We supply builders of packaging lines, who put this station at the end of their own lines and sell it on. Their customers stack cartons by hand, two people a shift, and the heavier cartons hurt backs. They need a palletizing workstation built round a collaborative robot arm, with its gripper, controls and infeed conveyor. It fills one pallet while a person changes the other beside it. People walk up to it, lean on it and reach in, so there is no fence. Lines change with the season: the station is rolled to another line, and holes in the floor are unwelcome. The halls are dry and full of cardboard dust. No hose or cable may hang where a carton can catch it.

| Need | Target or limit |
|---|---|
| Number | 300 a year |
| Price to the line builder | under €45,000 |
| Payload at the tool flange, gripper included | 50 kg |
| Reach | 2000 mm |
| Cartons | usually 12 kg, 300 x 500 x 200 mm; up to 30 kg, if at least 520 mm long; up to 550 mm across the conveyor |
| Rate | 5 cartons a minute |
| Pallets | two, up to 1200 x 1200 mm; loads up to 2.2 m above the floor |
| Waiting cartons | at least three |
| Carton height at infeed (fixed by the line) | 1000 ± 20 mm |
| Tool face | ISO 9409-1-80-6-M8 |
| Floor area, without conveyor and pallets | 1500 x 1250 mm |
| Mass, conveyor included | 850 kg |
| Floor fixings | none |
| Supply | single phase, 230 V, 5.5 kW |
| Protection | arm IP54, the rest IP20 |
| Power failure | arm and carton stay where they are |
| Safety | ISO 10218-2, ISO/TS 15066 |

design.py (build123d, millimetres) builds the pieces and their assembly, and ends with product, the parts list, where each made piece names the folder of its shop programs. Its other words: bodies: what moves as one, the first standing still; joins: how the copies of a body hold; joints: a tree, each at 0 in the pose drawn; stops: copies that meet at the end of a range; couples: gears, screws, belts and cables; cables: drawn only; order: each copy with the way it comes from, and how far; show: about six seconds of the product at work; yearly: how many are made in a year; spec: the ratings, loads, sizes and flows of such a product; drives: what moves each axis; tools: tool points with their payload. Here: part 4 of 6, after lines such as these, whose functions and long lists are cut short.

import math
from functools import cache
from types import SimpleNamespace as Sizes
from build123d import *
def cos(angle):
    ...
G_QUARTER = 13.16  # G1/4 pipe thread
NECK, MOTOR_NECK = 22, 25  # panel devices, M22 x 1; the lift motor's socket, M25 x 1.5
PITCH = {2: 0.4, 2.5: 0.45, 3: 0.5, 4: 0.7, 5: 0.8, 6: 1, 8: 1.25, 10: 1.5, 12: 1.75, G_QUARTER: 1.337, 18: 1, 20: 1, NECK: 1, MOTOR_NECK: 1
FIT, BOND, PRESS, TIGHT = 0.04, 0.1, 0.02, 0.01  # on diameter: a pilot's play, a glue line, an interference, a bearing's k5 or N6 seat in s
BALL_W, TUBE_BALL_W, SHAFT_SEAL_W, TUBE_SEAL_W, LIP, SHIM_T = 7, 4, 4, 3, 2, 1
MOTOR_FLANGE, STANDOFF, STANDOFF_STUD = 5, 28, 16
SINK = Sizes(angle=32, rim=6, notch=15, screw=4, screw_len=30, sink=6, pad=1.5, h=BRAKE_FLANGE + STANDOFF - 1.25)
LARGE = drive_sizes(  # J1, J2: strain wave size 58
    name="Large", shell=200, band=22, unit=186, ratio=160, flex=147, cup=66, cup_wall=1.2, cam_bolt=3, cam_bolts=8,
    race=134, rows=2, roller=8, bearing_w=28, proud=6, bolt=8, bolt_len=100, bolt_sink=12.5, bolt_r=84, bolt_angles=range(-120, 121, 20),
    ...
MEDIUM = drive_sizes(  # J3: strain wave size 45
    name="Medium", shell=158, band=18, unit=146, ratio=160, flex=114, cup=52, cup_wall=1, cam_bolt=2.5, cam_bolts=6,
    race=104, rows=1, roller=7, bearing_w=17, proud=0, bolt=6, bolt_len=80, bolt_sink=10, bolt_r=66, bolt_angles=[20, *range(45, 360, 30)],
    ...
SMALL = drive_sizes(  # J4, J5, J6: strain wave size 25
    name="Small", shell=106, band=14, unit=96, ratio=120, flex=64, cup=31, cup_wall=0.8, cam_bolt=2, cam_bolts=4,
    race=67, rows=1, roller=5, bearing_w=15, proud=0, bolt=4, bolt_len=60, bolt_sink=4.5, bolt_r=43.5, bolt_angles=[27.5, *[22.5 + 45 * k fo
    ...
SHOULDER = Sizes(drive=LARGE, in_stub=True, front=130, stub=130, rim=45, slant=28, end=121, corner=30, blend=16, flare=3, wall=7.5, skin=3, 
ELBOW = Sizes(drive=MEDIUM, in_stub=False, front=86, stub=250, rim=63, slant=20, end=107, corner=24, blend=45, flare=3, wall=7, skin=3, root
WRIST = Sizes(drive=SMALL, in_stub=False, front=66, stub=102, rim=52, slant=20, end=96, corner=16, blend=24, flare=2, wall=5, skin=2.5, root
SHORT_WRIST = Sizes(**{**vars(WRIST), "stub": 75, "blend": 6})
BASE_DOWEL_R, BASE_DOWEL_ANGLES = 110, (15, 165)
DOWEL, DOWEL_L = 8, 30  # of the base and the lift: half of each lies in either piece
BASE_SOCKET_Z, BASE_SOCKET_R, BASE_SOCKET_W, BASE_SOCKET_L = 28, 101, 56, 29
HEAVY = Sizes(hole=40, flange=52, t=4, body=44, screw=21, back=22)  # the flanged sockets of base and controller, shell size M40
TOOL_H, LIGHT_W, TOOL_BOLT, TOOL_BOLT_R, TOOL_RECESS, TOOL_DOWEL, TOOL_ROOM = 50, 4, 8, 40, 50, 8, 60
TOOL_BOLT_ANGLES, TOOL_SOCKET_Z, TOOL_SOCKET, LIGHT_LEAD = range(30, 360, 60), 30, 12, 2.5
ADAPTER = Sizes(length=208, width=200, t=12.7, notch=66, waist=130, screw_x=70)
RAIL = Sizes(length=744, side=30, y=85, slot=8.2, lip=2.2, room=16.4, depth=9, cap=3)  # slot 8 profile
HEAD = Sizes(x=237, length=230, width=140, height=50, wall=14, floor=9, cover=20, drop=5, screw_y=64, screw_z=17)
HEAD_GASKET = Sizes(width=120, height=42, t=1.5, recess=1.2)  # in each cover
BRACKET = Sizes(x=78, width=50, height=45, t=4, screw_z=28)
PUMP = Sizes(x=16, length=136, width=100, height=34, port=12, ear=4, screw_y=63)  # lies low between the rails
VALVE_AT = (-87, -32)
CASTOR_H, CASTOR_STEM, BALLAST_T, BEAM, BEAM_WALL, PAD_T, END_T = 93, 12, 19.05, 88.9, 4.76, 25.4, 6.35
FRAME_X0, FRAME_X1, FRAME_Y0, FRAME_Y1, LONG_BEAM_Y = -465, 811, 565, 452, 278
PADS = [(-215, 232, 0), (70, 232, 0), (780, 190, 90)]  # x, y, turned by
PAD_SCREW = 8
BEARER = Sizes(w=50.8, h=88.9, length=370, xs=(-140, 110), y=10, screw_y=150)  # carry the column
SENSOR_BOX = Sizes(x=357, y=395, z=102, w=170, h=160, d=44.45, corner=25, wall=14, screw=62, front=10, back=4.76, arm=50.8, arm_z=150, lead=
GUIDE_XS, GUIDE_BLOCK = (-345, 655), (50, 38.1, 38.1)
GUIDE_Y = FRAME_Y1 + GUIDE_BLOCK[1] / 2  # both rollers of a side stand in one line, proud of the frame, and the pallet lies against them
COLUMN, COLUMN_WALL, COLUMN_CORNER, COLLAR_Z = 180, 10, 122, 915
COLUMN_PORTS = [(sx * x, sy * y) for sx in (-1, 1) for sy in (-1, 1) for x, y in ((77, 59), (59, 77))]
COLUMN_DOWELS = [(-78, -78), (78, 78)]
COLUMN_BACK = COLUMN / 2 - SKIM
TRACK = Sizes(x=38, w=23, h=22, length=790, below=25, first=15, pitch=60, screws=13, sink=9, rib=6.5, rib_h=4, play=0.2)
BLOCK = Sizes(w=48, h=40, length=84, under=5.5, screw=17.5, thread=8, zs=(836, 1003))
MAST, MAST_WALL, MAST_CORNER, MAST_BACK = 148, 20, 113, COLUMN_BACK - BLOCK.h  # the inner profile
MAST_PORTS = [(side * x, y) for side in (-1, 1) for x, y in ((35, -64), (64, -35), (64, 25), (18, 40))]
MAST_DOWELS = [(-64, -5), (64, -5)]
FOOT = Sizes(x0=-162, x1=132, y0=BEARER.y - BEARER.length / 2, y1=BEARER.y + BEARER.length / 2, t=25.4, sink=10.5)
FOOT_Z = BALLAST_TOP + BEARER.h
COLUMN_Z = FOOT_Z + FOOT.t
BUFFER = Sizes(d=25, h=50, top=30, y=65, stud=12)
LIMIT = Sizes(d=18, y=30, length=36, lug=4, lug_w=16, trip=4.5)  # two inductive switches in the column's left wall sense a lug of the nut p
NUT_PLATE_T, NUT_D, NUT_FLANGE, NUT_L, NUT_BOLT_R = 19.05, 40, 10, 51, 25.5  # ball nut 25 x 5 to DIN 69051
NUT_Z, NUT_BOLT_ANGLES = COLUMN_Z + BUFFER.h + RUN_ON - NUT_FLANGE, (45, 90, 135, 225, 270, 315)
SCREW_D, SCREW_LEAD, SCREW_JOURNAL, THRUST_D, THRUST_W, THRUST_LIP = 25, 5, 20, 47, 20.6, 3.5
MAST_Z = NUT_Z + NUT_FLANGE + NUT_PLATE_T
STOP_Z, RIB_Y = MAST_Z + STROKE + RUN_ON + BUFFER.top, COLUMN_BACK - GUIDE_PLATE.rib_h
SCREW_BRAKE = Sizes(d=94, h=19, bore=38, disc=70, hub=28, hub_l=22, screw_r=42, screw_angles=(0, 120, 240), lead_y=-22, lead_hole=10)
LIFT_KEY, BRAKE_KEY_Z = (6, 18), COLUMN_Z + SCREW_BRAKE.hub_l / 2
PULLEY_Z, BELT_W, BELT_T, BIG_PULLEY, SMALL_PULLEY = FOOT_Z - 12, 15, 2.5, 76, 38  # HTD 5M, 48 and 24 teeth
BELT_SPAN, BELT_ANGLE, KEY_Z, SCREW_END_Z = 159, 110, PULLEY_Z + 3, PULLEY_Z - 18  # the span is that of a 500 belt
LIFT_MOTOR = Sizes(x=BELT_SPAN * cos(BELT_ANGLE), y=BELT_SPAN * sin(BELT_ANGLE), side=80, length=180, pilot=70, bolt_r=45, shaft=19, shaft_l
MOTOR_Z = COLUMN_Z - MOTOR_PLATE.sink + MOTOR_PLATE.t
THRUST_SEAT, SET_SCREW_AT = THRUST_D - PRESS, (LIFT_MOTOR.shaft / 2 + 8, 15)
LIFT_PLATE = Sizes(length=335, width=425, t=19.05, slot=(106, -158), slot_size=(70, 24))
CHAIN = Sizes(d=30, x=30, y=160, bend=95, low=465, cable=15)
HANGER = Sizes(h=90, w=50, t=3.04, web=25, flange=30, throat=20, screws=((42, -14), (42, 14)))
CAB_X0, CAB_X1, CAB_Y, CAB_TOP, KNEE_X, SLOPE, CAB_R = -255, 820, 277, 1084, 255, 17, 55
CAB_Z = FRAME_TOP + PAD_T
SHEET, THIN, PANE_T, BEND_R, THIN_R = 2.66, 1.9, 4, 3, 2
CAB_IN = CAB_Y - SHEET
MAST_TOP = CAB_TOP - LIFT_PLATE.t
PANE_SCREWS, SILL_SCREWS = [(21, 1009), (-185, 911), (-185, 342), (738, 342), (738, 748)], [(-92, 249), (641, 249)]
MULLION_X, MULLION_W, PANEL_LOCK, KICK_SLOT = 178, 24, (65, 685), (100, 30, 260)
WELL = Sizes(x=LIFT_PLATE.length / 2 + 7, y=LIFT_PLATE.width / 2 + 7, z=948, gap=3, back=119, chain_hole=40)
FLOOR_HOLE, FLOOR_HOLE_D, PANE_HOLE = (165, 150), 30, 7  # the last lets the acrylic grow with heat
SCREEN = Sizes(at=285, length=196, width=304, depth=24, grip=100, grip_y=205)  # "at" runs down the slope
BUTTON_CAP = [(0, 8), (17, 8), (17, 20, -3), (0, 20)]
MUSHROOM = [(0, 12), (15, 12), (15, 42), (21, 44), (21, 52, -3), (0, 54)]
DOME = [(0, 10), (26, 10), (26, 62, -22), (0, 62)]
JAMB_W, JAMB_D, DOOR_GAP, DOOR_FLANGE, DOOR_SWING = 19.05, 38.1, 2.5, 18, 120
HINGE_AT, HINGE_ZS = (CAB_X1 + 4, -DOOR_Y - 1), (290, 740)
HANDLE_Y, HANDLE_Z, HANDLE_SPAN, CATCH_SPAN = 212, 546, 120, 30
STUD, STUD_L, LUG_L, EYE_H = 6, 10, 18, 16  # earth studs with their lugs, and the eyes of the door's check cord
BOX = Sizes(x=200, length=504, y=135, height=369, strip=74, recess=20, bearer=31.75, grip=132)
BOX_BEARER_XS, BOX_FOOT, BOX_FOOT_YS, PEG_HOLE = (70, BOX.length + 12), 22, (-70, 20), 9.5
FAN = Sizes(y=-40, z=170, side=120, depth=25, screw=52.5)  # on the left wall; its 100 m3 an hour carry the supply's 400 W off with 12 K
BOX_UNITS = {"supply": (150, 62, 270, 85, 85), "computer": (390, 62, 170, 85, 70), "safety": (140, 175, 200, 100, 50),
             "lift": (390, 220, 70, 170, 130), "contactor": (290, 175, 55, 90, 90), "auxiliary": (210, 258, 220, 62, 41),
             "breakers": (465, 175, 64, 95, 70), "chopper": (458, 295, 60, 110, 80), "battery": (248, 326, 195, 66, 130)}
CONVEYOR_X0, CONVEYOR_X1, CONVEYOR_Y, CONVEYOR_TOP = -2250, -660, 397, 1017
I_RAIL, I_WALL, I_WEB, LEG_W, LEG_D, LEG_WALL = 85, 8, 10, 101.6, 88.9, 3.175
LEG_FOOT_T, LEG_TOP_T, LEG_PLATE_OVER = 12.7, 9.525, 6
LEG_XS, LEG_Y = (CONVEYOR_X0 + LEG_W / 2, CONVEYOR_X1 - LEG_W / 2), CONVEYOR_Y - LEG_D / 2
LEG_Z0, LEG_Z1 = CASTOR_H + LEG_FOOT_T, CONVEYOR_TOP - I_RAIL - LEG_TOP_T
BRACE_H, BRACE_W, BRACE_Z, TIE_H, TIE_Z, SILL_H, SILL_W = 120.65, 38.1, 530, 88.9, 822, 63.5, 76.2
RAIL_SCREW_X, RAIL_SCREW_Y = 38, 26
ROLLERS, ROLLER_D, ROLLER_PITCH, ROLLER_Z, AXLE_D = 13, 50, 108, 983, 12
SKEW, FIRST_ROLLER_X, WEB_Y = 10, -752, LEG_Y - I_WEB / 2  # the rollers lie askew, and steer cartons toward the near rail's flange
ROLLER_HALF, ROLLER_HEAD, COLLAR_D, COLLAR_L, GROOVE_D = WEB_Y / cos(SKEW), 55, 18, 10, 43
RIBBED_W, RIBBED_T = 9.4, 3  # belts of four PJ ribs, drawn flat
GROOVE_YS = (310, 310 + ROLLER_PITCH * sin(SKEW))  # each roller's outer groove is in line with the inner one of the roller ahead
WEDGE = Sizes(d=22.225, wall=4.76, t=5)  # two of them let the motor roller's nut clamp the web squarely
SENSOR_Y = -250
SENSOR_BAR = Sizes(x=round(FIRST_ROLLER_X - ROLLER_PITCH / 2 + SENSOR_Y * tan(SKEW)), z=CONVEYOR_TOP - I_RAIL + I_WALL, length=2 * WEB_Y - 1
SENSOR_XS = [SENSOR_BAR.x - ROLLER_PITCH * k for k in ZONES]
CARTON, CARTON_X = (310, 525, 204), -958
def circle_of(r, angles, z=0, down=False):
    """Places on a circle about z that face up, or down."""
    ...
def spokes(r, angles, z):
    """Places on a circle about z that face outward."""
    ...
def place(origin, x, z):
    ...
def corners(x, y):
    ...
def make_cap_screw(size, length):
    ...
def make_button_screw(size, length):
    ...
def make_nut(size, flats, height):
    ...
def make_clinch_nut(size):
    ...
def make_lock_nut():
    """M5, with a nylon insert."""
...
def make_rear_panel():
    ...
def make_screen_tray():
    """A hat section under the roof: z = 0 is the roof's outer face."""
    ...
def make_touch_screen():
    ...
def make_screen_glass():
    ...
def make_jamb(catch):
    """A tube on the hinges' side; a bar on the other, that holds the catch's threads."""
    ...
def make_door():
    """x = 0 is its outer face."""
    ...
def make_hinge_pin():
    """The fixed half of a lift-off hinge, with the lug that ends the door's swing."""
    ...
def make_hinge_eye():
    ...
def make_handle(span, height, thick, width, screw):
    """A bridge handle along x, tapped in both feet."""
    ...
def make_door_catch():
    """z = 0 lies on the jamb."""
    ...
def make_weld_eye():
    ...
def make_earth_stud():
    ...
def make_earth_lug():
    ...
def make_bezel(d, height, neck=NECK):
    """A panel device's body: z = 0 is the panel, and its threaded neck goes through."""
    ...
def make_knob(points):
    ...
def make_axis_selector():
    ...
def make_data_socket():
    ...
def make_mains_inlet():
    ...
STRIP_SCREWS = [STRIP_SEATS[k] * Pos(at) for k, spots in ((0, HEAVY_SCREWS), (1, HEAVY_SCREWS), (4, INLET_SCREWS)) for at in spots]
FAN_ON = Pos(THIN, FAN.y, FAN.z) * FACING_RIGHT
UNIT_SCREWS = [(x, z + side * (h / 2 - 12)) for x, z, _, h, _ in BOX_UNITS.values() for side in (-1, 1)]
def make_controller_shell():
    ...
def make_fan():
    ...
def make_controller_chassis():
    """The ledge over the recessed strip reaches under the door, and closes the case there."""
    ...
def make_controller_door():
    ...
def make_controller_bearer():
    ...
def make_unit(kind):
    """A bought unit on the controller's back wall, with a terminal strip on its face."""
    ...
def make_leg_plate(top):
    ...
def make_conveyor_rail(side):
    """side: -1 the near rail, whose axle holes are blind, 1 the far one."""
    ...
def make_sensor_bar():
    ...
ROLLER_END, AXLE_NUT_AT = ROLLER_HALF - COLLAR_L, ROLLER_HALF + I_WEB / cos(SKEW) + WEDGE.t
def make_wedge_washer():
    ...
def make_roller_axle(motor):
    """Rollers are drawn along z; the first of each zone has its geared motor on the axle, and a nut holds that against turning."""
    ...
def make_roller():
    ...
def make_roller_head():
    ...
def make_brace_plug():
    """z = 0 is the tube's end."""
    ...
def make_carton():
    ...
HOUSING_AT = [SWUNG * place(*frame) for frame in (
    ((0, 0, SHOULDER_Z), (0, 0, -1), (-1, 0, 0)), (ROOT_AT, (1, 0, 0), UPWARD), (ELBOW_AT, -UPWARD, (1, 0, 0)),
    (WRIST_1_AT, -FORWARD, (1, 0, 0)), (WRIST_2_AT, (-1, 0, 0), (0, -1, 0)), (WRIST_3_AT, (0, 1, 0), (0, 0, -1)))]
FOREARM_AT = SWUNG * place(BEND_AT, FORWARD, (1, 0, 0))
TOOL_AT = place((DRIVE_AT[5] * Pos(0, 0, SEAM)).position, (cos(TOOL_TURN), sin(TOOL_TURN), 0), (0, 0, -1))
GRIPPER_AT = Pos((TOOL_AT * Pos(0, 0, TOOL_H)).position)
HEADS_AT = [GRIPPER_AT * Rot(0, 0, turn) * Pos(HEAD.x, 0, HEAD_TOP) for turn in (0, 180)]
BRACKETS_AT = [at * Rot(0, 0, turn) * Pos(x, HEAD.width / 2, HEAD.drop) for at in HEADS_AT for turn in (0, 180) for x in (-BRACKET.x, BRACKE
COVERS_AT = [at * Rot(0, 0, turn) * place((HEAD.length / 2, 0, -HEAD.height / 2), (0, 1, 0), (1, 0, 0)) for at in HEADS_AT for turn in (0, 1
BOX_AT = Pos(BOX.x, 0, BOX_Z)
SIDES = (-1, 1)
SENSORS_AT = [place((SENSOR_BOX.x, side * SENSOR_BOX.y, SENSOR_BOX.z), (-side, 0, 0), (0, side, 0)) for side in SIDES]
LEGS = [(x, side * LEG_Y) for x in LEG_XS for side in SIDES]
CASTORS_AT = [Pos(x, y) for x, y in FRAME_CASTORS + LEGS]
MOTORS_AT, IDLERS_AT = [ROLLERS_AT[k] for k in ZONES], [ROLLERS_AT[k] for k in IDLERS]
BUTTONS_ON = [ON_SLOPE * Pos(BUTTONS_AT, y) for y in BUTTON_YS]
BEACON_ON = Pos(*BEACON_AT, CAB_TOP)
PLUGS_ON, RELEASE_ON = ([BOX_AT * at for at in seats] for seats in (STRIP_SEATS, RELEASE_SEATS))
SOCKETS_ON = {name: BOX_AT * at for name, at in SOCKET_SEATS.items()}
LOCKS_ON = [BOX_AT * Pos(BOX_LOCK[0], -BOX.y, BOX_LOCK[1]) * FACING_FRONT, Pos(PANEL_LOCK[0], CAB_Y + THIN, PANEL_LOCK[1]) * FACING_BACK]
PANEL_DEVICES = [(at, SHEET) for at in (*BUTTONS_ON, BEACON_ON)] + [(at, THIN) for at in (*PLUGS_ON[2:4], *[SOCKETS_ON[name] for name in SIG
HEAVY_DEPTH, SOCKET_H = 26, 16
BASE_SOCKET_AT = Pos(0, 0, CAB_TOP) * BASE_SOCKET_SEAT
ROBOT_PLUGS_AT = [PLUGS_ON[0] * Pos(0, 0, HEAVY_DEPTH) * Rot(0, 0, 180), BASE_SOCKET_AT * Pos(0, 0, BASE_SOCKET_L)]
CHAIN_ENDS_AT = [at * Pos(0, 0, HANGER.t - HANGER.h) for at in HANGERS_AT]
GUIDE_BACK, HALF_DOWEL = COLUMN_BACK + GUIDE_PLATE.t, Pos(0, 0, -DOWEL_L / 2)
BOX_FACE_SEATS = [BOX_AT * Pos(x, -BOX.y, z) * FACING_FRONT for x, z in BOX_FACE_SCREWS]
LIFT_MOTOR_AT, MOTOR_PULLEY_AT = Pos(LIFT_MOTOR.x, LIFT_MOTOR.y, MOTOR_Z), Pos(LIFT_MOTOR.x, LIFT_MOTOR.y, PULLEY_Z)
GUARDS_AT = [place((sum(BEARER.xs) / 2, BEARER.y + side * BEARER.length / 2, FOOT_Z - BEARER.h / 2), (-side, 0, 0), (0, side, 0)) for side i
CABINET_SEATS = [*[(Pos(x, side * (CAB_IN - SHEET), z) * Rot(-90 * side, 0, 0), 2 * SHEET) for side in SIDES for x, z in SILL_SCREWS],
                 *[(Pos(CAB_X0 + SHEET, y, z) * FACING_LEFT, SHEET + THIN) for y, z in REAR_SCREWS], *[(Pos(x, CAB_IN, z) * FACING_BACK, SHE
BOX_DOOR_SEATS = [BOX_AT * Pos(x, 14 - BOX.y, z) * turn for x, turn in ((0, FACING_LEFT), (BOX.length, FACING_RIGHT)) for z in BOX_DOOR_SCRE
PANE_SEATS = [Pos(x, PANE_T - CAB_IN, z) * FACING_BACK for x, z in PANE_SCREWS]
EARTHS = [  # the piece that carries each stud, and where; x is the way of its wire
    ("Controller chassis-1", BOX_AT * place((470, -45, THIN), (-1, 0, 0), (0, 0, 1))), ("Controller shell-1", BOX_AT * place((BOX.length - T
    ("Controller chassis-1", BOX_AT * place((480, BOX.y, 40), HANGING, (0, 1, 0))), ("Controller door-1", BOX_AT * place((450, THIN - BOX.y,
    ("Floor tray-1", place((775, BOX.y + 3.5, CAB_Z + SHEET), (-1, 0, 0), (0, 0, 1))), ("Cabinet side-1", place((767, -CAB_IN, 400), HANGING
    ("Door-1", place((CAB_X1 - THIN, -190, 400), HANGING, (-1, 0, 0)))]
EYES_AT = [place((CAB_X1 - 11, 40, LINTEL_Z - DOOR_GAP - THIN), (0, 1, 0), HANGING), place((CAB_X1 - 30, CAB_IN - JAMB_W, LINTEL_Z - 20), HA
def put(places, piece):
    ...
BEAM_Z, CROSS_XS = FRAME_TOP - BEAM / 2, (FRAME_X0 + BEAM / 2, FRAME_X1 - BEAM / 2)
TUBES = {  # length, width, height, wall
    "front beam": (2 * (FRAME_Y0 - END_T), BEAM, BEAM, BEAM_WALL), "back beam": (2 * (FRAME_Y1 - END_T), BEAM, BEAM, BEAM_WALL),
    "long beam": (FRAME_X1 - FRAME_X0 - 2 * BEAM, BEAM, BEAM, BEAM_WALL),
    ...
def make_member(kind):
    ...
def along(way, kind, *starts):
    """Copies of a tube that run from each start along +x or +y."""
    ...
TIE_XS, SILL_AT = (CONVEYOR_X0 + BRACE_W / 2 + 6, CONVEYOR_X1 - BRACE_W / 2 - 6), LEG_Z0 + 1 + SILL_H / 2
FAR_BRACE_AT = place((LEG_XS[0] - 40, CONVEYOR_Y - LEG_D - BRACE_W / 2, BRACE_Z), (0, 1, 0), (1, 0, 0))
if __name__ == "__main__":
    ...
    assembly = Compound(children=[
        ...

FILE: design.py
        BASE_SOCKET_AT * make_heavy_socket(BASE_SOCKET_L, False),  # Base socket-1
        *put([BASE_SOCKET_AT * Pos(x, y, HEAVY.t) for x, y in HEAVY_SCREWS], make_cap_screw(4, 10)),  # Base socket screw
        ROBOT_PLUGS_AT[1] * make_angled_plug(),  # Base plug-1
        *put([at * HALF_DOWEL for at in circle_of(BASE_DOWEL_R, BASE_DOWEL_ANGLES, CAB_TOP)], make_pin(DOWEL, DOWEL_L)),  # Base dowel
        *put(HOUSING_AT[:2], make_housing(SHOULDER)),  # Shoulder housing
        HOUSING_AT[1] * make_upper_arm(),  # Upper arm-1
        HOUSING_AT[2] * make_housing(ELBOW),  # Elbow housing-1
        FOREARM_AT * make_forearm(),  # Forearm-1
        *put(HOUSING_AT[3::2], make_housing(WRIST)),  # Wrist housing
        HOUSING_AT[4] * make_housing(SHORT_WRIST),  # Short wrist housing-1
        TOOL_AT * make_tool_flange(),  # Tool flange-1
        TOOL_AT * Pos(0, 0, SMALL.band) * make_light_ring(),  # Light ring-1
        *put([TOOL_AT * at for at in spokes(SMALL.shell / 2, [0], TOOL_SOCKET_Z)], make_tool_socket()),  # Tool socket
        GRIPPER_AT * make_adapter(),  # Adapter-1
        *put([TOOL_AT * at for at in circle_of(TOOL_BOLT_R, TOOL_BOLT_ANGLES, TOOL_H + ADAPTER.t)], make_cap_screw(TOOL_BOLT, 25)),  # Tool screw
        *put([TOOL_AT * at for at in circle_of(TOOL_BOLT_R, [180], TOOL_H - 10)], make_pin(TOOL_DOWEL, 20)),  # Tool dowel
        *put([GRIPPER_AT * Pos(0, side * RAIL.y, RAIL_Z) for side in SIDES], make_gripper_rail()),  # Gripper rail
        *put([GRIPPER_AT * Pos(x, y, RAIL_Z) * Rot(0, math.copysign(90, x), 0) for x, y in corners(RAIL.length / 2, RAIL.y)], make_rail_cap()),  # Rail cap
        *put([GRIPPER_AT * Pos(x, y, -ADAPTER.t) for x, y in corners(ADAPTER.screw_x, RAIL.y)] + [at * Pos(0, RAIL.side / 2) * FACING_DOWN for at in BRACKETS_AT], make_slot_nut()),  # Slot nut
        *put([GRIPPER_AT * Pos(x, y, -6.7) for x, y in corners(ADAPTER.screw_x, RAIL.y)], make_cap_screw(6, 14)),  # Adapter screw
        *put(BRACKETS_AT, make_corner_bracket()),  # Corner bracket
        *put([at * Pos(0, RAIL.side / 2, -BRACKET.t) * FACING_DOWN for at in BRACKETS_AT], make_cap_screw(6, 12)),  # Rail screw
        *put([at * Pos(0, BRACKET.t, -BRACKET.screw_z) * FACING_BACK for at in BRACKETS_AT], make_cap_screw(5, 10)),  # Bracket screw
        *put(HEADS_AT, make_suction_head()),  # Suction head
        *put([at * Pos(0, 0, HEAD_GASKET.recess - HEAD_GASKET.t) for at in COVERS_AT], make_head_gasket()),  # Head gasket
        *put(COVERS_AT, make_head_cover()),  # Head cover
        *put([at * Pos(x, y, HEAD.cover - 6) for at in COVERS_AT for x, y in COVER_SCREWS], make_cap_screw(5, 25)),  # Cover screw
        *put([at * Pos(x, y, -HEAD.height) for at in HEADS_AT for x, y in CUPS], make_suction_cup()),  # Suction cup
        *put([at * Pos(PUMP.x, 0) for at in HEADS_AT], make_vacuum_pump()),  # Vacuum pump
        *put([at * Pos(PUMP.x + x, y, PUMP.ear) for at in HEADS_AT for x, y in PUMP_SCREWS], make_cap_screw(5, 12)),  # Pump screw
        *put([at * Pos(VALVE_AT) for at in HEADS_AT], make_vacuum_valve(40, 45, 85)),  # Vacuum valve
        Pos(0, 0, CASTOR_H) * make_ballast_plate(),  # Ballast plate-1
        *along("y", "front beam", (CROSS_XS[0], END_T - FRAME_Y0, BEAM_Z)),  # Front beam
        *along("y", "back beam", (CROSS_XS[1], END_T - FRAME_Y1, BEAM_Z)),  # Back beam
        *along("x", "long beam", *[(FRAME_X0 + BEAM, side * LONG_BEAM_Y, BEAM_Z) for side in SIDES]),  # Long beam
        *put([Pos(CROSS_XS[0], side * (FRAME_Y0 - END_T), BEAM_Z) * Rot(-90 * side, 0, 0) for side in SIDES], make_beam_cap(True)),  # Front beam cap
        *put([Pos(CROSS_XS[1], side * (FRAME_Y1 - END_T), BEAM_Z) * Rot(-90 * side, 0, 0) for side in SIDES], make_beam_cap(False)),  # Back beam cap
        *put([Pos(x, side * y, CAB_Z) * Rot(0, 0, turn) for x, y, turn in PADS for side in SIDES], make_pad()),  # Pad
        *put([Pos(x, BEARER.y, FOOT_Z) for x in BEARER.xs], make_column_bearer()),  # Column bearer
        *put(GUARDS_AT, make_belt_guard()),  # Belt guard
        *put([at * Pos(0, SENSOR_BOX.arm_z - SENSOR_BOX.z) * FACING_DOWN for at in SENSORS_AT], make_bush(SENSOR_BOX.lead - BOND, 9.5, SENSOR_BOX.y - LONG_BEAM_Y + BEAM / 2)),  # Sensor conduit
        *put([Pos(GUIDE_XS[1], side * GUIDE_Y, CASTOR_H) for side in SIDES], make_guide_block()),  # Guide block
        *put([Pos(x, side * GUIDE_Y, CASTOR_H) for x in GUIDE_XS for side in SIDES], make_guide_roller()),  # Guide roller
        *along("y", "sensor arm", (SENSOR_BOX.x, SENSOR_BOX.back - SENSOR_BOX.y, SENSOR_BOX.arm_z), (SENSOR_BOX.x, LONG_BEAM_Y + BEAM / 2, SENSOR_BOX.arm_z)),  # Sensor arm
        *put(SENSORS_AT, make_sensor_back()),  # Sensor back
        *put(SENSORS_AT, make_sensor_box()),  # Sensor box
        *put([at * Pos(0, 0, SENSOR_BOX.d) for at in SENSORS_AT], make_sensor(30)),  # Pallet sensor
        *put([at * Pos(x, y, -SENSOR_BOX.back) * FACING_DOWN for at in SENSORS_AT for x, y in corners(SENSOR_BOX.screw, SENSOR_BOX.screw - 10)], make_cap_screw(5, 12)),  # Sensor screw
        *put(CASTORS_AT, make_castor()),  # Castor
        *put(CASTORS_AT, make_castor_wheel()),  # Castor wheel
        *put(CASTORS_AT, make_castor_foot()),  # Castor foot
        *put(CASTORS_AT, make_castor_sole()),  # Castor sole
        Pos(0, 0, COLUMN_Z) * make_foot_plate(),  # Foot plate-1
        *put([Pos(x, y, COLUMN_Z) for x, y in FOOT_SCREWS], make_cap_screw(12, 45)),  # Foot screw
        make_column(),  # Column-1
        *put([Pos(x, y, FOOT_Z + FOOT.sink) * FACING_DOWN for x, y in COLUMN_PORTS], make_cap_screw(10, 40)),  # Column screw
        *put([Pos(x, y, COLUMN_Z) * HALF_DOWEL for x, y in COLUMN_DOWELS] + [at * HALF_DOWEL for at in on_back(COLUMN_BACK, GUIDE_DOWELS)], make_pin(DOWEL, DOWEL_L)),  # Column dowel
        BRAKE_LEAD_AT * make_grommet(SCREW_BRAKE.lead_hole, SCREW_BRAKE.lead_hole, COLUMN_WALL),  # Column grommet-1
        *put(LIMITS_AT, make_limit_switch()),  # Limit switch
        make_mast(),  # Mast-1
        *put([Pos(x, y, z) * HALF_DOWEL for z in (MAST_Z, MAST_TOP) for x, y in MAST_DOWELS], make_pin(DOWEL, DOWEL_L)),  # Mast dowel
        *put([Pos(side * TRACK.x, MAST_BACK, MAST_Z - TRACK.below) for side in SIDES], make_lift_rail()),  # Lift rail
        *put(on_back(MAST_BACK + TRACK.h - TRACK.sink, TRACK_SCREWS), make_cap_screw(6, 25)),  # Lift rail screw
        *put([Pos(x, MAST_BACK, z) for x, z in BLOCKS], make_rail_block()),  # Rail block
        make_guide_plate(),  # Guide plate-1
        *put(on_back(GUIDE_BACK, BLOCK_SCREWS), make_cap_screw(6, 25)),  # Block screw
        *put(on_back(GUIDE_BACK, GUIDE_SCREWS), make_cap_screw(8, 35)),  # Guide screw
        Pos(0, 0, STOP_Z) * make_stop_block(),  # Stop block-1
        *put(on_back(GUIDE_BACK, STOP_SCREWS), make_cap_screw(10, 40)),  # Stop screw
        *put([Pos(0, side * BUFFER.y, COLUMN_Z) for side in SIDES], make_buffer(BUFFER.h)),  # Buffer
        Pos(0, BUFFER.y, STOP_Z) * FACING_DOWN * make_buffer(BUFFER.top),  # Top buffer-1
        Pos(0, 0, MAST_Z) * make_nut_plate(),  # Nut plate-1
        Pos(0, 0, CAB_TOP) * make_lift_plate(),  # Lift plate-1
        Pos(0, 0, MAST_TOP) * make_safety_edge(),  # Safety edge-1
        Pos(*LIFT_PLATE.slot, CAB_TOP) * make_entry_grommet(*LIFT_PLATE.slot_size, LIFT_PLATE.t),  # Plate grommet-1
        *put(HANGERS_AT, make_chain_hanger()),  # Chain hanger
        *put([at * Pos(x, y, -HANGER.t) * FACING_DOWN for at in HANGERS_AT for x, y in HANGER.screws], make_cap_screw(5, 12)),  # Hanger screw
        *put([Pos(x, y, WELL.z + THIN) for x, y in HANGER_SCREWS[0]], make_clinch_nut(5)),  # Hanger nut
        *put(CHAIN_ENDS_AT, make_grommet(CHAIN.d, CHAIN.d, HANGER.t, slit=True)),  # Chain end
        *put([Pos(x, y, z) * Rot(turn, 0, 0) for z, turn in ((MAST_Z - NUT_PLATE_T, 180), (CAB_TOP, 0)) for x, y in MAST_PORTS], make_cap_screw(10, 45)),  # Mast screw
        make_ball_screw(),  # Ball screw-1
        Pos(0, 0, NUT_Z) * make_ball_nut(),  # Ball nut-1
        *put(circle_of(NUT_BOLT_R, NUT_BOLT_ANGLES, NUT_Z, down=True), make_cap_screw(6, 25)),  # Nut screw
        Pos(0, 0, COLUMN_Z - THRUST_W) * make_inner_ring(SCREW_JOURNAL, THRUST_D, THRUST_W),  # Thrust bearing inner ring-1
        Pos(0, 0, COLUMN_Z - THRUST_W) * make_outer_ring(SCREW_JOURNAL, THRUST_D, THRUST_W),  # Thrust bearing outer ring-1
        Pos(0, 0, COLUMN_Z) * make_screw_brake(),  # Screw brake-1
        Pos(0, 0, COLUMN_Z) * make_screw_brake_disc(),  # Screw brake disc-1
        *put(circle_of(SCREW_BRAKE.screw_r, SCREW_BRAKE.screw_angles, COLUMN_Z + SCREW_BRAKE.h), make_cap_screw(5, 30)),  # Brake screw
        LIFT_MOTOR_AT * make_motor_plate(),  # Motor plate-1
        *put([Pos(x, y, MOTOR_Z) for x, y in PLATE_SCREWS], make_washer(6.4, 12, 1.6)),  # Plate washer
        *put([Pos(x, y, MOTOR_Z + 1.6) for x, y in PLATE_SCREWS], make_cap_screw(6, 20)),  # Plate screw
        LIFT_MOTOR_AT * make_lift_motor(),  # Lift motor-1
        LIFT_MOTOR_AT * make_lift_motor_shaft(),  # Lift motor shaft-1
        *put([LIFT_MOTOR_AT * at for at in circle_of(LIFT_MOTOR.bolt_r, DIAGONALS, 8)], make_cap_screw(6, 14)),  # Motor screw
        *put([Pos(key_floor(SCREW_JOURNAL, LIFT_KEY), 0, KEY_Z), Pos(LIFT_MOTOR.x + key_floor(LIFT_MOTOR.shaft, LIFT_KEY), LIFT_MOTOR.y, KEY_Z), Pos(key_floor(SCREW_JOURNAL, LIFT_KEY), 0, BRAKE_KEY_Z)], make_key(*LIFT_KEY)),  # Key
        Pos(0, 0, PULLEY_Z) * make_pulley(BIG_PULLEY, SCREW_JOURNAL + FIT, 15, COLUMN_Z - THRUST_W - PULLEY_Z),  # Screw pulley-1
        Pos(0, 0, PULLEY_Z - 10) * FACING_DOWN * make_shaft_nut(),  # Shaft nut-1
        MOTOR_PULLEY_AT * make_pulley(SMALL_PULLEY, LIFT_MOTOR.shaft + FIT, 17, 20, True),  # Motor pulley-1
        MOTOR_PULLEY_AT * Pos(0, *SET_SCREW_AT) * FACING_BACK * make_set_screw(5, 8),  # Pulley screw-1
        Pos(0, 0, PULLEY_Z) * Rot(0, 0, BELT_ANGLE) * make_belt(BIG_PULLEY, SMALL_PULLEY, BELT_SPAN, BELT_W, BELT_T),  # Lift belt-1
        make_floor_tray(),  # Floor tray-1

        Pos(*FLOOR_HOLE, CAB_Z + SHEET) * make_grommet(FLOOR_HOLE_D, FLOOR_HOLE_D, SHEET),  # Floor grommet-1
        place((CAB_X0, 0, KICK_SLOT[2]), (0, 1, 0), (-1, 0, 0)) * make_grommet(*KICK_SLOT[:2], SHEET),  # Slot grommet-1
        *put([Pos(x, side * y, CAB_Z + SHEET) for x, y, _ in PADS for side in SIDES], make_cap_screw(PAD_SCREW, 20)),  # Tray screw
        *put([Pos(0, -CAB_Y), Pos(0, CAB_IN)], make_cabinet_side()),  # Cabinet side
        make_roof(),  # Roof-1
        make_roof_well(),  # Roof well-1
        make_column_collar(),  # Column collar-1
        Pos(CHAIN.x, CHAIN.y, WELL.z + THIN) * make_entry_grommet(WELL.chain_hole, WELL.chain_hole, THIN),  # Well grommet-1
        Pos(MULLION_X, CAB_IN) * make_mullion(),  # Mullion-1
        Pos(CAB_X1 - JAMB_D / 2, JAMB_W / 2 - CAB_IN) * make_jamb(False),  # Hinge jamb-1
        Pos(CAB_X1 - JAMB_D / 2, CAB_IN - JAMB_W / 2) * make_jamb(True),  # Catch jamb-1
        Pos(0, -CAB_IN) * make_pane(PANE_T, False),  # Window pane-1
        Pos(0, CAB_Y) * make_pane(THIN, True),  # Side panel-1
        *put([Pos(x, -CAB_Y, z) * FACING_FRONT for x, z in PANE_SCREWS], make_button_screw(5, 16)),  # Pane screw
        *put(PANE_SEATS, make_washer(5.3, 10, 1)),  # Pane washer
        *put([at * Pos(0, 0, 1) for at in PANE_SEATS], make_lock_nut()),  # Pane nut
        Pos(CAB_X0, 0) * make_rear_panel(),  # Rear panel-1
        *put([at * Pos(0, 0, grip) for at, grip in CABINET_SEATS], make_button_screw(5, 8)),  # Cabinet screw
        *put([at * FACING_DOWN for at, _ in CABINET_SEATS], make_clinch_nut(5)),  # Cabinet nut
        ON_SLOPE * Pos(SCREEN.at, 0) * make_screen_tray(),  # Screen tray-1
        ON_SLOPE * Pos(SCREEN.at, 0) * make_touch_screen(),  # Touch screen-1
        ON_SLOPE * Pos(SCREEN.at, 0) * make_screen_glass(),  # Screen glass-1
        *put([ON_SLOPE * Pos(SCREEN.at, side * 100, -SCREEN.depth - THIN) * FACING_DOWN for side in SIDES], make_cap_screw(4, 8)),  # Screen screw
        BUTTONS_ON[0] * make_bezel(26, 3),  # Reset button-1
        *put(BUTTONS_ON[1:4], make_bezel(36, 8)),  # Button body
        BUTTONS_ON[1] * make_knob(BUTTON_CAP),  # Green button-1
        BUTTONS_ON[2] * make_knob(BUTTON_CAP),  # Yellow button-1
        BUTTONS_ON[3] * make_knob(BUTTON_CAP),  # Red button-1
        BUTTONS_ON[4] * make_bezel(32, 12),  # Stop button body-1
        BUTTONS_ON[4] * make_knob(MUSHROOM),  # Stop button-1
        BEACON_ON * make_bezel(54, 10),  # Beacon base-1
        BEACON_ON * make_knob(DOME),  # Beacon dome-1
        *put([at * Pos(0, 0, -t) * FACING_DOWN for at, t in PANEL_DEVICES], make_nut(NECK, 26, 4)),  # Panel nut
        Pos(CAB_X1, 0) * make_door(),  # Door-1
        *put([Pos(*HINGE_AT, z) for z in HINGE_ZS], make_hinge_pin()),  # Hinge pin
        *put([Pos(*HINGE_AT, z) for z in HINGE_ZS], make_hinge_eye()),  # Hinge eye
        Pos(CAB_X1, HANDLE_Y, HANDLE_Z) * FACING_RIGHT * make_handle(HANDLE_SPAN, 24, 8, 12, 4),  # Door handle-1
        *put([Pos(CAB_X1 - THIN, HANDLE_Y, HANDLE_Z + side * HANDLE_SPAN / 2) * FACING_LEFT for side in SIDES], make_cap_screw(4, 10)),  # Door handle screw
        Pos(CAB_X1 - DOOR_FLANGE - 8, CAB_IN - JAMB_W, HANDLE_Z) * FACING_FRONT * make_door_catch(),  # Door catch-1
        *put([Pos(CAB_X1 - DOOR_FLANGE - 8, CAB_IN - JAMB_W - 13, HANDLE_Z + side * CATCH_SPAN / 2) * FACING_FRONT for side in SIDES], make_cap_screw(4, 20)),  # Catch screw
        *put(EYES_AT, make_weld_eye()),  # Cord eye
        *put([at for _, at in EARTHS], make_earth_stud()),  # Earth stud
        *put([at * Pos(0, 0, 1) for _, at in EARTHS], make_earth_lug()),  # Earth lug
        *put([at * Pos(0, 0, 2) for _, at in EARTHS], make_nut(STUD, 10, 5.2)),  # Earth nut
        *put([BOX_AT * Pos(x, 0) for x in BOX_BEARER_XS], make_controller_bearer()),  # Controller bearer
        BOX_AT * make_controller_chassis(),  # Controller chassis-1
        BOX_AT * make_controller_shell(),  # Controller shell-1
        BOX_AT * make_controller_door(),  # Controller door-1
        *put([BOX_AT * Pos(x, y, z) for x, z in zip(BOX_BEARER_XS, (0, THIN)) for y in BOX_FOOT_YS], make_cap_screw(5, 10)),  # Controller foot screw
        *put(BOX_DOOR_SEATS + BOX_FACE_SEATS, make_button_screw(4, 6)),  # Controller door screw
        *put([at * Pos(0, 0, -2 * THIN) * FACING_DOWN for at in BOX_DOOR_SEATS] + [at * Pos(0, 0, -THIN) * FACING_DOWN for at in BOX_FACE_SEATS], make_clinch_nut(4)),  # Controller door nut
        BOX_AT * Pos(BOX.length / 2, 0, BOX.height) * make_handle(BOX.grip, 42, 16, 24, 6),  # Controller handle-1
        *put([BOX_AT * Pos((BOX.length + side * BOX.grip) / 2, 0, BOX.height - THIN) * FACING_DOWN for side in SIDES], make_cap_screw(6, 12)),  # Controller handle screw
        PLUGS_ON[0] * make_heavy_socket(HEAVY_DEPTH, True),  # Heavy socket-1
        PLUGS_ON[1] * make_heavy_socket(HEAVY_DEPTH, True),  # Signal socket-1
        ROBOT_PLUGS_AT[0] * make_angled_plug(),  # Controller plug-1
        *put(PLUGS_ON[2:4], make_data_socket()),  # Data socket
        PLUGS_ON[4] * make_mains_inlet(),  # Mains inlet-1
        *put([BOX_AT * at * Pos(0, 0, HEAVY.t) for at in STRIP_SCREWS], make_cap_screw(4, 10)),  # Socket screw
        *put([BOX_AT * at * Pos(0, 0, -THIN) * FACING_DOWN for at in STRIP_SCREWS], make_clinch_nut(4)),  # Socket nut
        SOCKETS_ON["lift"] * make_bezel(28, SOCKET_H),  # Lift socket-1
        SOCKETS_ON["panel"] * make_bezel(28, SOCKET_H),  # Panel socket-1
        SOCKETS_ON["pallet"] * make_bezel(28, SOCKET_H),  # Pallet socket-1
        SOCKETS_ON["conveyor"] * make_bezel(28, SOCKET_H),  # Conveyor socket-1
        SOCKETS_ON["motor"] * make_bezel(34, SOCKET_H, MOTOR_NECK),  # Motor socket-1
        SOCKETS_ON["motor"] * Pos(0, 0, -THIN) * FACING_DOWN * make_nut(MOTOR_NECK, 30, 4),  # Motor socket nut-1
        RELEASE_ON[0] * make_bezel(30, 10),  # Release button-1
        RELEASE_ON[1] * make_axis_selector(),  # Axis selector-1
        *put(LOCKS_ON, make_bezel(32, 4)),  # Lock
        BOX_AT * FAN_ON * make_fan(),  # Fan-1
        *put([BOX_AT * FAN_ON * Pos(x, y, -THIN) * FACING_DOWN for x, y in corners(FAN.screw, FAN.screw)], make_button_screw(4, 10)),  # Fan screw
        BOX_AT * make_unit("supply"),  # Drive supply-1
        BOX_AT * make_unit("auxiliary"),  # Control supply-1
        BOX_AT * make_unit("computer"),  # Computer-1
        BOX_AT * make_unit("safety"),  # Safety controller-1
        BOX_AT * make_unit("contactor"),  # Contactor-1
        BOX_AT * make_unit("lift"),  # Lift amplifier-1
        BOX_AT * make_unit("breakers"),  # Breaker block-1
        BOX_AT * make_unit("chopper"),  # Brake chopper-1
        BOX_AT * make_unit("battery"),  # Backup battery-1
        *put([BOX_AT * Pos(x, BOX.y, z) * FACING_BACK for x, z in UNIT_SCREWS], make_button_screw(4, 8)),  # Unit screw
        *put([Pos(x, y, LEG_Z0) for x, y in LEGS], make_member("leg")),  # Leg
        *put([Pos(x, y, LEG_Z0) for x, y in LEGS], make_leg_plate(False)),  # Leg foot
        *put([Pos(x, y, LEG_Z1 + LEG_TOP_T) * Rot(0, 0, 180 * (y > 0)) for x, y in LEGS], make_leg_plate(True)),  # Leg top
        *along("x", "near brace", (LEG_XS[0] + LEG_W / 2, BRACE_W / 2 + 8 - CONVEYOR_Y, BRACE_Z)),  # Near brace
        FAR_BRACE_AT * make_member("far brace"),  # Far brace-1
        *put([FAR_BRACE_AT * FACING_DOWN, FAR_BRACE_AT * Pos(0, 0, TUBES["far brace"][0])], make_brace_plug()),  # Brace plug
        *along("x", "sill", *[(LEG_XS[0] + LEG_W / 2, side * LEG_Y, SILL_AT) for side in SIDES]),  # Sill
        *along("y", "upper tie", *[(x, LEG_D / 2 - LEG_Y, TIE_Z) for x in TIE_XS]),  # Upper tie
        *along("y", "lower tie", *[(x, LEG_D / 2 - LEG_Y, SILL_AT) for x in TIE_XS]),  # Lower tie
        Pos(0, -LEG_Y, CONVEYOR_TOP - I_RAIL) * make_conveyor_rail(-1),  # Near rail-1
        Pos(0, LEG_Y, CONVEYOR_TOP - I_RAIL) * make_conveyor_rail(1),  # Far rail-1
        *put([Pos(x + k * RAIL_SCREW_X, side * (LEG_Y - RAIL_SCREW_Y), CONVEYOR_TOP - I_RAIL + I_WALL) for side in SIDES for x in LEG_XS for k in SIDES], make_cap_screw(8, 16)),  # Conveyor screw
        *put(MOTORS_AT, make_roller_axle(True)),  # Motor roller axle
        *put([at * Pos(0, 0, z) * Rot(0, turn, 0) for z, turn in ((ROLLER_HALF - WEDGE.t, 0), (AXLE_NUT_AT, 180)) for at in MOTORS_AT], make_wedge_washer()),  # Wedge washer
        *put([at * Pos(0, 0, AXLE_NUT_AT) for at in MOTORS_AT], make_nut(AXLE_D, 18, 10.8)),  # Axle nut
        *put(MOTORS_AT, make_roller()),  # Motor roller
        *put(MOTORS_AT, make_roller_head()),  # Motor roller head
        *put(IDLERS_AT, make_roller_axle(False)),  # Roller axle
        *put(IDLERS_AT, make_roller()),  # Roller
        *put(IDLERS_AT, make_roller_head()),  # Roller head
        *put([at * Pos(0, 0, GROOVE_YS[1]) for at in IDLERS_AT], make_belt(GROOVE_D, GROOVE_D, ROLLER_PITCH * cos(SKEW), RIBBED_W, RIBBED_T)),  # Roller belt
        *put([Pos(x, 0, SENSOR_BAR.z) for x in SENSOR_XS], make_sensor_bar()),  # Sensor bar
        *put([Pos(x, side * (LEG_Y - RAIL_SCREW_Y), SENSOR_BAR.z - I_WALL) * FACING_DOWN for side in SIDES for x in SENSOR_XS], make_cap_screw(6, 16)),  # Bar screw
        *put([Pos(x, SENSOR_Y, SENSOR_BAR.z + SENSOR_BAR.t) for x in SENSOR_XS], make_sensor(SENSOR_BAR.sensor)),  # Carton sensor
        Pos(CARTON_X, 0, ROLLER_Z + ROLLER_D / 2) * make_carton(),  # Carton-1
    ])


# ================================================================ pieces
WHITE, LIGHT, GREY, DARK, BLACK = "#f1f2f4 paint", "#d3d6db paint", "#8f9296 paint", "#4c4f54 paint", "#1d1e20 plastic"
CAST, BAR, PROFILE, STEEL, SHEET_STEEL = "aluminium A356", "aluminium 6061-T6", "aluminium 6063-T6", "mild steel S235", "steel DC01"


def made(material, finish, *names):
    return {name: {"folder": name.lower().replace(" ", "_"), "material": material, "finish": finish} for name in names}


def bought(name, finish, material, grams, *threads):
    return {"bought": name, "finish": finish, "material": material, "grams": grams, **({"threads": list(threads)} if threads else {})}


def thread(male, d, start, end):
    return {"male": male, "d": d, "pitch": PITCH[d], "from": list(start), "to": list(end)}


def stud(d, z0, z1):
    return thread(True, d, (0, 0, z0), (0, 0, z1))


def spacer(size, length, screwed):
    return bought(f"hexagon spacer M{size} x {length}, male and female", "steel", "steel", round(0.02 * size * size * length), stud(size, 0, -screwed),
                  thread(False, size, (0, 0, length), (0, 0, length - 3 * size)))


# The bought parts of each joint. rated: the motor's steady torque x the ratio x 0.8, and no more than the gear set's limit for its mean torque;
# peak: the set's limit for starts and stops. A motor gives its torque up to half speed, and runs on from there with a weakened field.
# amps: what a power pole of the harness bears for good. The large output bearing has two rows of 8 mm rollers, with 4 mm of steel between their tracks and any hole:
# at the arm's 1500 N m they carry a quarter of their dynamic rating of 80 kN, and at 2392 N m a fifth of the static 175 kN.
CATALOGUE = {
    "Large": Sizes(size=58, motor="48 V 2 kW, 12.4 N m at 38 A, 23 N m peak", brake=16, ball="6809-2RS", tube_ball="6705-2RS", rated=1570, peak=2392, speed=110, amps=75,
                   grams=(1950, 2430, 4720, 830, 1400, 2200, 1180, 780, 180, 45, 12, 11, 29, 2, 5)),
    "Medium": Sizes(size=45, motor="48 V 1 kW, 6.5 N m at 20 A, 12 N m peak", brake=7.5, ball="6807-2RS", tube_ball="6704-2RS", rated=819, peak=1147, speed=120, amps=45,
                    grams=(910, 950, 2430, 440, 760, 1120, 560, 350, 95, 42, 10, 8, 21, 2, 4)),
    "Small": Sizes(size=25, motor="48 V 300 W, 1.5 N m at 7 A, 3 N m peak", brake=2.5, ball="6805-2RS", tube_ball="6702-2RS", rated=140, peak=217, speed=180, amps=45,
                   grams=(385, 400, 980, 125, 180, 340, 160, 140, 45, 35, 8, 6, 16, 1, 2))}


def drive_pieces(d):
    c, n = CATALOGUE[d.name], d.name
    outer, inner, spline, cup, cam, stator, rotor, brake, disc, motor_ring, output_ring, *rings = c.grams
    reducer = f"strain wave reducer size {c.size}, {d.ratio}:1, with {'two-row roller' if d.rows == 2 else 'crossed-roller'} output bearing"
    motor, brake_name = f"frameless servo motor {c.motor}", f"spring-applied brake 24 V, {c.brake} N m"
    holes = [thread(False, d.out_bolt, at.position, at.position - Vector(0, 0, d.bearing_w)) for at in circle_of(d.out_r, d.out_angles, d.face)]
    ball, tube_ball = f"ball bearing {c.ball}, {d.journal} x {d.ball} x {BALL_W}", f"ball bearing {c.tube_ball}, {d.tube_end} x {d.tube_ball} x {TUBE_BALL_W}"
    powered = bought(f"socket with two single-pole plugs of {c.amps} A, and a keyed plug of six poles, 3 A each", "#d9b521 plastic", "PA6", 2 * d.pole)
    cooling = {**made(BAR, "aluminium", f"{n} heat sink"), **made("silicone", "#8a8fa0 rubber", f"{n} heat pad"), f"{n} sink screw": {"bought": f"ISO4762 M{SINK.screw}x{SINK.screw_len}"}}
    return {
        **(cooling if d.cooled else {}),
        f"{n} output bearing outer ring": bought(reducer, "steel", "steel", outer), f"{n} output bearing inner ring": bought(reducer, "steel", "steel", inner, *holes),
        f"{n} circular spline": bought(reducer, "blackened steel", "steel", spline), f"{n} flexspline": bought(reducer, "steel", "steel", cup),
        f"{n} wave generator": bought(reducer, "steel", "steel", cam),
        f"{n} stator": bought(motor, "copper", "steel", stator), f"{n} rotor": bought(motor, "blackened steel", "steel", rotor),
        f"{n} brake": bought(brake_name, "zinc steel", "steel", brake), f"{n} brake disc": bought(brake_name, "blackened steel", "steel", disc),
        f"{n} motor encoder ring": bought("magnetic encoder ring on a hub, 17 bit", "blackened steel", "steel", motor_ring),
        f"{n} output encoder ring": bought("magnetic encoder ring, absolute, 19 bit", "blackened steel", "steel", output_ring),
        f"{n} encoder reader": bought("two-track encoder read head 3.3 V, BiSS", "green plastic", "FR4", 3),
        f"{n} shaft bearing inner ring": bought(ball, "steel", "steel", rings[0]), f"{n} shaft bearing outer ring": bought(ball, "steel", "steel", rings[1]),
        f"{n} tube bearing inner ring": bought(tube_ball, "steel", "steel", rings[2]), f"{n} tube bearing outer ring": bought(tube_ball, "steel", "steel", rings[3]),
        f"{n} shaft seal": bought(f"lip seal {d.journal} x {d.journal + 10} x {SHAFT_SEAL_W}", "black rubber", "rubber NBR", 3),
        f"{n} tube seal": bought(f"lip seal {d.tube_end} x {d.tube_ball} x {TUBE_SEAL_W}", "black rubber", "rubber NBR", 1),
        f"{n} seam seal": bought(f"flat V-ring seal for a {d.spigot} mm seat, made to order, 4 % under size", "#b9bcc0 rubber", "rubber NBR", round(d.spigot / 22)),
        f"{n} shim": bought(f"shim ring for a {d.ball} mm bearing, chosen to leave 0.03 mm of end play", "steel", "steel", 3),
        f"{n} harness plug": powered, f"{n} onward plug": powered if d.chained else bought("socket with a keyed plug of six poles, 3 A each", "#d9b521 plastic", "PA6", 2),
        f"{n} brake key": bought(f"parallel key DIN 6885 A {d.key[0]} x {d.key[0]} x {d.key[1]}", "steel", "steel", round(0.0075 * d.key[0] ** 2 * d.key[1], 1)),
        f"{n} cam screw": {"bought": f"ISO4762 M{d.cam_bolt}x{round(4 * d.cam_bolt)}"},
        f"{n} lead bush": bought(f"silicone sleeve for a {d.lead + 2} mm hole", "black rubber", "silicone", 0.3),
        f"{n} standoff": spacer(d.post, STANDOFF, STANDOFF_STUD), f"{n} cap post": spacer(d.post, d.cap_post, 8),
        f"{n} reducer screw": {"bought": f"ISO4762 M{d.bolt}x{d.bolt_len}"}, f"{n} flange screw": {"bought": f"ISO4762 M{d.out_bolt}x{d.out_len}"},
        f"{n} link screw": {"bought": f"ISO10642 M{d.radial}x{d.radial_len}"}, f"{n} cap screw": {"bought": f"ISO4762 M{d.post}x8", "finish": "blackened steel"},
        f"{n} dowel": bought(f"diamond locating pin, hardened, head {d.dowel} g6, shank {d.shank} p6 x {2 * d.shank}", "steel", "steel", round(0.009 * d.dowel ** 3, 1)),
        **made(BAR, "aluminium", f"{n} motor casing", f"{n} rear plate"), **made("alloy steel 42CrMo4", "steel", f"{n} rotor shaft"),
        **made("stainless steel 304", "stainless steel", f"{n} cable tube"), **made("steel C45", "blackened steel", f"{n} output flange"),
        **made("FR4", "green plastic", f"{n} drive board"), **made("foam", "black rubber", f"{n} gasket"), **made("ABS", "#242528 plastic", f"{n} cap"),
        f"{n} band": {**made("stainless steel 304", "chrome", f"{n} band")[f"{n} band"], "flexible": True}}


NECK_THREAD, PORT_THREAD = stud(NECK, 0, -22), stud(G_QUARTER, 0, -8)
BUTTON, STOP, BEACON = "push button 22 mm, 24 V 2 A", "emergency stop button 22 mm, two breaking contacts, 24 V 2 A", "LED beacon 24 V 2 W"
SCREEN_NAME, CASTOR, HINGE = "touch panel 12 inch, 24 V 15 W", "levelling castor, M12 stem, 500 kg on its rubber-soled foot", "weld-on lift-off hinge with a stop at 120 degrees"
BALL_SCREW, LIFT_SERVO, THRUST = "ball screw 25 x 5 with flanged nut and extended grease nipple", "servo motor 230 V 1 kW, 3.2 N m, flange 80, with brake and absolute encoder", "angular contact ball bearing 3204-2RS, 20 x 47 x 20.6"
ROLLER, MOTOR_ROLLER = "conveyor roller 50 mm with ribbed head and sprung axle", "motor roller 50 mm, 24 V 50 W, 2.2 N m, with gearing and ribbed head"
SECOND_BRAKE = "spring-applied brake 24 V 12 W, 8 N m, flat, with keyed hub and pulse sensor"
# The robot cable's insert: four poles of 75 A, four of 35 A, six of 10 A, and earth
BASE_CONNECTOR, HEAVY_CONNECTOR = "flanged power and signal connector, size M40, 15 poles, with bayonet", "flanged power and signal connector, size M40, 15 poles, with latch"
SIGNAL_POLES = {"Lift": (12, "A"), "Panel": (19, "B"), "Pallet": (6, "C"), "Conveyor": (9, "D")}  # poles and key of the 24 V sockets


def unit(kind, name, grams):
    x, z, _, height, _ = BOX_UNITS[kind]
    back = BOX.y - THIN
    return bought(name, "#aeb2b8 paint", "steel", grams, *[thread(False, 4, (x, back, z + side * (height / 2 - 12)), (x, back - 9, z + side * (height / 2 - 12))) for side in SIDES])


def feet(size, depth, *places):
    return [thread(False, size, at, (at[0], at[1], at[2] + depth)) for at in places]


# The arm's and the lift's screws are class 12.9, and go in with threadlocker.
SCREWS = {"Board screw": "ISO4762 M4x8", "Base web screw": "ISO4762 M8x35", "Base web washer": "ISO7089 M8", "Base screw": "ISO4762 M10x35", "Tool screw": "ISO4762 M8x25", "Tool dowel": "ISO2338 8x20",
          "Adapter screw": "ISO4762 M6x14", "Rail screw": "ISO4762 M6x12", "Bracket screw": "ISO4762 M5x10", "Cover screw": "ISO4762 M5x25", "Sensor screw": "ISO4762 M5x12",
          "Foot screw": "ISO4762 M12x45", "Column screw": "ISO4762 M10x40", "Mast screw": "ISO4762 M10x45", "Nut screw": "ISO4762 M6x25",
          "Lift rail screw": "ISO4762 M6x25", "Block screw": "ISO4762 M6x25", "Guide screw": "ISO4762 M8x35", "Stop screw": "ISO4762 M10x40", "Hanger screw": "ISO4762 M5x12", "Hanger nut": "CLINCH M5",
          **{f"{name} dowel": f"ISO2338 {DOWEL}x{DOWEL_L}" for name in ("Base", "Column", "Mast")},
          "Brake screw": "ISO4762 M5x30", "Motor screw": "ISO4762 M6x14", "Plate screw": "ISO4762 M6x20", "Plate washer": "ISO7089 M6", "Tray screw": "ISO4762 M8x20",
          "Pane screw": "ISO7380 M5x16", "Pane washer": "ISO7089 M5", "Pane nut": "ISO7040 M5", "Cabinet screw": "ISO7380 M5x8", "Cabinet nut": "CLINCH M5", "Earth nut": "ISO4032 M6",
          "Screen screw": "ISO4762 M4x8", "Door handle screw": "ISO4762 M4x10", "Catch screw": "ISO4762 M4x20", "Controller foot screw": "ISO4762 M5x10",
          "Controller door screw": "ISO7380 M4x6", "Controller door nut": "CLINCH M4", "Controller handle screw": "ISO4762 M6x12", "Unit screw": "ISO7380 M4x8", "Conveyor screw": "ISO4762 M8x16",
          "Base socket screw": "ISO4762 M4x10", "Socket screw": "ISO4762 M4x10", "Socket nut": "CLINCH M4", "Pump screw": "ISO4762 M5x12",
          "Pulley screw": "ISO4026 M5x8", "Fan screw": "ISO7380 M4x10", "Axle nut": "ISO4032 M12", "Bar screw": "ISO4762 M6x16"}
FRAME_PARTS = ("Ballast plate", "Front beam", "Back beam", "Long beam", "Front beam cap", "Back beam cap", "Pad", "Column bearer", "Belt guard", "Guide block", "Sensor arm", "Sensor back")
STAND_PARTS = ("Leg", "Leg foot", "Leg top", "Near brace", "Far brace", "Sill", "Upper tie", "Lower tie")

PIECES = {
    **drive_pieces(LARGE), **drive_pieces(MEDIUM), **drive_pieces(SMALL), **{name: {"bought": screw} for name, screw in SCREWS.items()},
    **made(CAST, WHITE, "Shoulder housing", "Elbow housing", "Wrist housing", "Short wrist housing", "Upper arm", "Forearm"),
    **made(BAR, WHITE, "Sensor box"), **made(BAR, "#dcdde0 paint", "Base"), **made(BAR, "chrome", "Tool flange"),
    "Upper arm band": {"folder": "upper_arm_band", "material": "stainless steel 304", "finish": WHITE, "flexible": True},
    "Light ring": bought("LED light ring 24 V 1 W", "#35d6b8 plastic", "PC", 3),
    "Tool socket": bought("M12 panel socket, T-coded, 4 poles of 12 A, for 24 V and CAN", "steel", "brass", 14, stud(TOOL_SOCKET, 0, -14)),
    "Base socket": bought(BASE_CONNECTOR, "chrome", "zinc", 240), "Base plug": bought(BASE_CONNECTOR, "chrome", "zinc", 380),
    **made("rubber NBR", "black rubber", "Head gasket"), **made(BAR, "aluminium", "Adapter", "Sensor bar"), **made(PROFILE, "aluminium", "Gripper rail", "Suction head", "Column", "Mast", "Near rail", "Far rail"),
    **made(BAR, "#3f4246 paint", "Head cover"),
    "Rail cap": bought("end cap for 30 x 30 profile", BLACK, "PA6", 4), "Slot nut": bought("slot nut 8, M6", "zinc steel", "steel", 9, thread(False, 6, (0, 0, -0.8), (0, 0, -7.8))),
    "Corner bracket": bought("corner bracket 30 x 45 x 50", "aluminium", "aluminium", 45),
    "Suction cup": bought("bellows suction cup 50 mm, G1/4, with a touch valve that opens only when the cup is pressed on a carton", "#c4c7cf rubber", "silicone", 40, stud(G_QUARTER, 0, 8)),
    "Vacuum pump": bought("twin-head vacuum pump 24 V 60 W, 32 l/min, -80 kPa, with check valve", "aluminium", "aluminium", 1100),
    "Vacuum valve": bought("release valve 24 V 4 W, shut without power, with vacuum switch, CAN node and switchable terminator, G1/4", "#c9cbd2 plastic", "aluminium", 190, PORT_THREAD),
    **made(STEEL, WHITE, *FRAME_PARTS), **made(STEEL, "#e6e8ec paint", *STAND_PARTS), **made(STEEL, "zinc steel", "Foot plate", "Nut plate", "Guide plate", "Stop block", "Motor plate", "Wedge washer"), **made(STEEL, WHITE, "Lift plate"),
    "Guide roller": bought("guide roller 48 mm, M10", BLACK, "PA6", 70, stud(10, 0, 15)),
    "Pallet sensor": bought("photoelectric sensor M30, 24 V, with a beam 60 degrees wide that takes in the pallet's deck", "#55585c plastic", "PBT", 60, stud(30, 0, -24)),
    "Carton sensor": bought("photoelectric sensor M18, 24 V", "#55585c plastic", "PBT", 20, stud(SENSOR_BAR.sensor, 0, -24)),
    "Castor": bought(CASTOR, "#e3e4e8 paint", "aluminium", 720, stud(CASTOR_STEM, CASTOR_H, CASTOR_H + 14)),
    "Castor wheel": bought(CASTOR, "#3a3b3e plastic", "PA6", 70), "Castor foot": bought(CASTOR, "#3a3b3e plastic", "steel", 260), "Castor sole": bought(CASTOR, "black rubber", "rubber NBR", 8),
    "Lift rail": bought(f"profile rail, size 25, {TRACK.length} long", "steel", "hardened steel", 2530),
    "Rail block": bought("ball guide block for a size 25 profile rail, preloaded, sealed, with an oil store", "steel", "hardened steel", 510,
                         *[thread(False, 6, (x, BLOCK.h, z), (x, BLOCK.h - BLOCK.thread, z)) for x, z in corners(BLOCK.screw, BLOCK.screw)]),
    **{name: bought(f"polyurethane buffer {BUFFER.d} x {h}, 92 Shore A, M8", "black rubber", "rubber PU", grams, stud(8, 0, -BUFFER.stud)) for name, h, grams in (("Buffer", BUFFER.h, 42), ("Top buffer", BUFFER.top, 30))},
    "Limit switch": bought("inductive safety sensor M18, flush, contactless to 5 mm on steel, 24 V, with lock nut", "steel", "brass", 55, stud(LIMIT.d, 0, -COLUMN_WALL)),
    "Screw brake": bought(SECOND_BRAKE, "zinc steel", "steel", 720), "Screw brake disc": bought(SECOND_BRAKE, "blackened steel", "steel", 110),
    "Chain end": bought("split end of a round lay-in energy chain 30 mm, with strain relief", BLACK, "TPE", 12), "Brace plug": bought("ribbed plug for a tube 120 x 38", "#e6e8ec plastic", "LDPE", 18),
    "Ball screw": bought(BALL_SCREW, "steel", "steel", 2400, stud(SCREW_JOURNAL, SCREW_END_Z, PULLEY_Z - 9)), "Ball nut": bought(BALL_SCREW, "steel", "steel", 420),
    "Shaft nut": bought("self-locking bearing nut KM4, M20 x 1", "steel", "steel", 19, thread(False, SCREW_JOURNAL, (0, 0, 0), (0, 0, 6))), "Key": bought("parallel key DIN 6885 A 6 x 6 x 18", "steel", "steel", 5),
    "Safety edge": bought("pressure-sensitive safety edge 15 x 25, as a frame, with 8k2 end resistor", "black rubber", "rubber EPDM", 380),
    "Column grommet": bought("long grommet for a 10 mm hole", "black rubber", "rubber EPDM", 1), "Well grommet": bought("slit cable-entry grommet for an opening 76 x 60, bore 40", "black rubber", "rubber EPDM", 20),

    "Plate grommet": bought("long slit cable-entry grommet for an opening 76 x 60, slot 70 x 24", "#eeeff1 rubber", "TPE", 70), "Floor grommet": bought("grommet for a 30 mm hole", "black rubber", "rubber EPDM", 3),
    "Slot grommet": bought("oval grommet for a slot 100 x 30", "black rubber", "rubber EPDM", 7),
    "Thrust bearing inner ring": bought(THRUST, "steel", "steel", 50), "Thrust bearing outer ring": bought(THRUST, "steel", "steel", 120),
    "Lift motor": bought(LIFT_SERVO, "#26272a paint", "steel", 3900), "Lift motor shaft": bought(LIFT_SERVO, "steel", "steel", 220),
    "Screw pulley": bought("timing pulley HTD 5M, 48 teeth", "aluminium", "aluminium", 270),
    "Motor pulley": bought("timing pulley HTD 5M, 24 teeth", "aluminium", "aluminium", 65, thread(False, 5, (0, 17, SET_SCREW_AT[1]), (0, LIFT_MOTOR.shaft / 2, SET_SCREW_AT[1]))),
    "Lift belt": bought("timing belt HTD 500-5M-15", "black rubber", "rubber CR", 25),
    "Sensor conduit": bought("nylon tube 12 x 9.5", BLACK, "PA6", 8), "Fan": bought("fan 120 mm, 24 V 6 W", BLACK, "PBT", 180, *feet(4, 10, *[(x, y, 0) for x, y in corners(FAN.screw, FAN.screw)])),
    **made(SHEET_STEEL, DARK, "Cabinet side", "Mullion", "Roof well", "Column collar"), **made(SHEET_STEEL, "zinc steel", "Chain hanger"), **made(SHEET_STEEL, "#6d7075 paint", "Roof"), **made(STEEL, DARK, "Hinge jamb", "Catch jamb", "Controller bearer"),
    **made(SHEET_STEEL, "#303134 paint", "Floor tray", "Screen tray"), **made(SHEET_STEEL, GREY, "Side panel", "Rear panel"), **made(SHEET_STEEL, LIGHT, "Door", "Controller chassis"),
    **made(SHEET_STEEL, "#fafafa paint", "Controller shell", "Controller door"), **made("acrylic", "clear", "Window pane"),
    "Touch screen": bought(SCREEN_NAME, BLACK, "ABS", 1100, *feet(4, 9, (0, -100, -SCREEN.depth), (0, 100, -SCREEN.depth))), "Screen glass": bought(SCREEN_NAME, "#ffffff plastic", "glass", 260),
    "Reset button": bought("flush reset button 22 mm, 24 V 2 A", "white plastic", "PA6", 20, NECK_THREAD), "Button body": bought(BUTTON, "#505256 plastic", "PA6", 25, NECK_THREAD),
    "Green button": bought(BUTTON, "#1fc45a plastic", "PC", 8), "Yellow button": bought(BUTTON, "#e3d23c plastic", "PC", 8), "Red button": bought(BUTTON, "#d2203a plastic", "PC", 8),
    "Stop button body": bought(STOP, "#6a2a22 plastic", "PA6", 30, NECK_THREAD), "Stop button": bought(STOP, "#e51c24 plastic", "PC", 25),
    "Beacon base": bought(BEACON, "#6a6c70 plastic", "PC", 35, NECK_THREAD), "Beacon dome": bought(BEACON, "#dedfe3 plastic", "PC", 30),
    "Panel nut": bought("lock nut M22 x 1", "steel", "brass", 7, thread(False, NECK, (0, 0, 0), (0, 0, 4))),
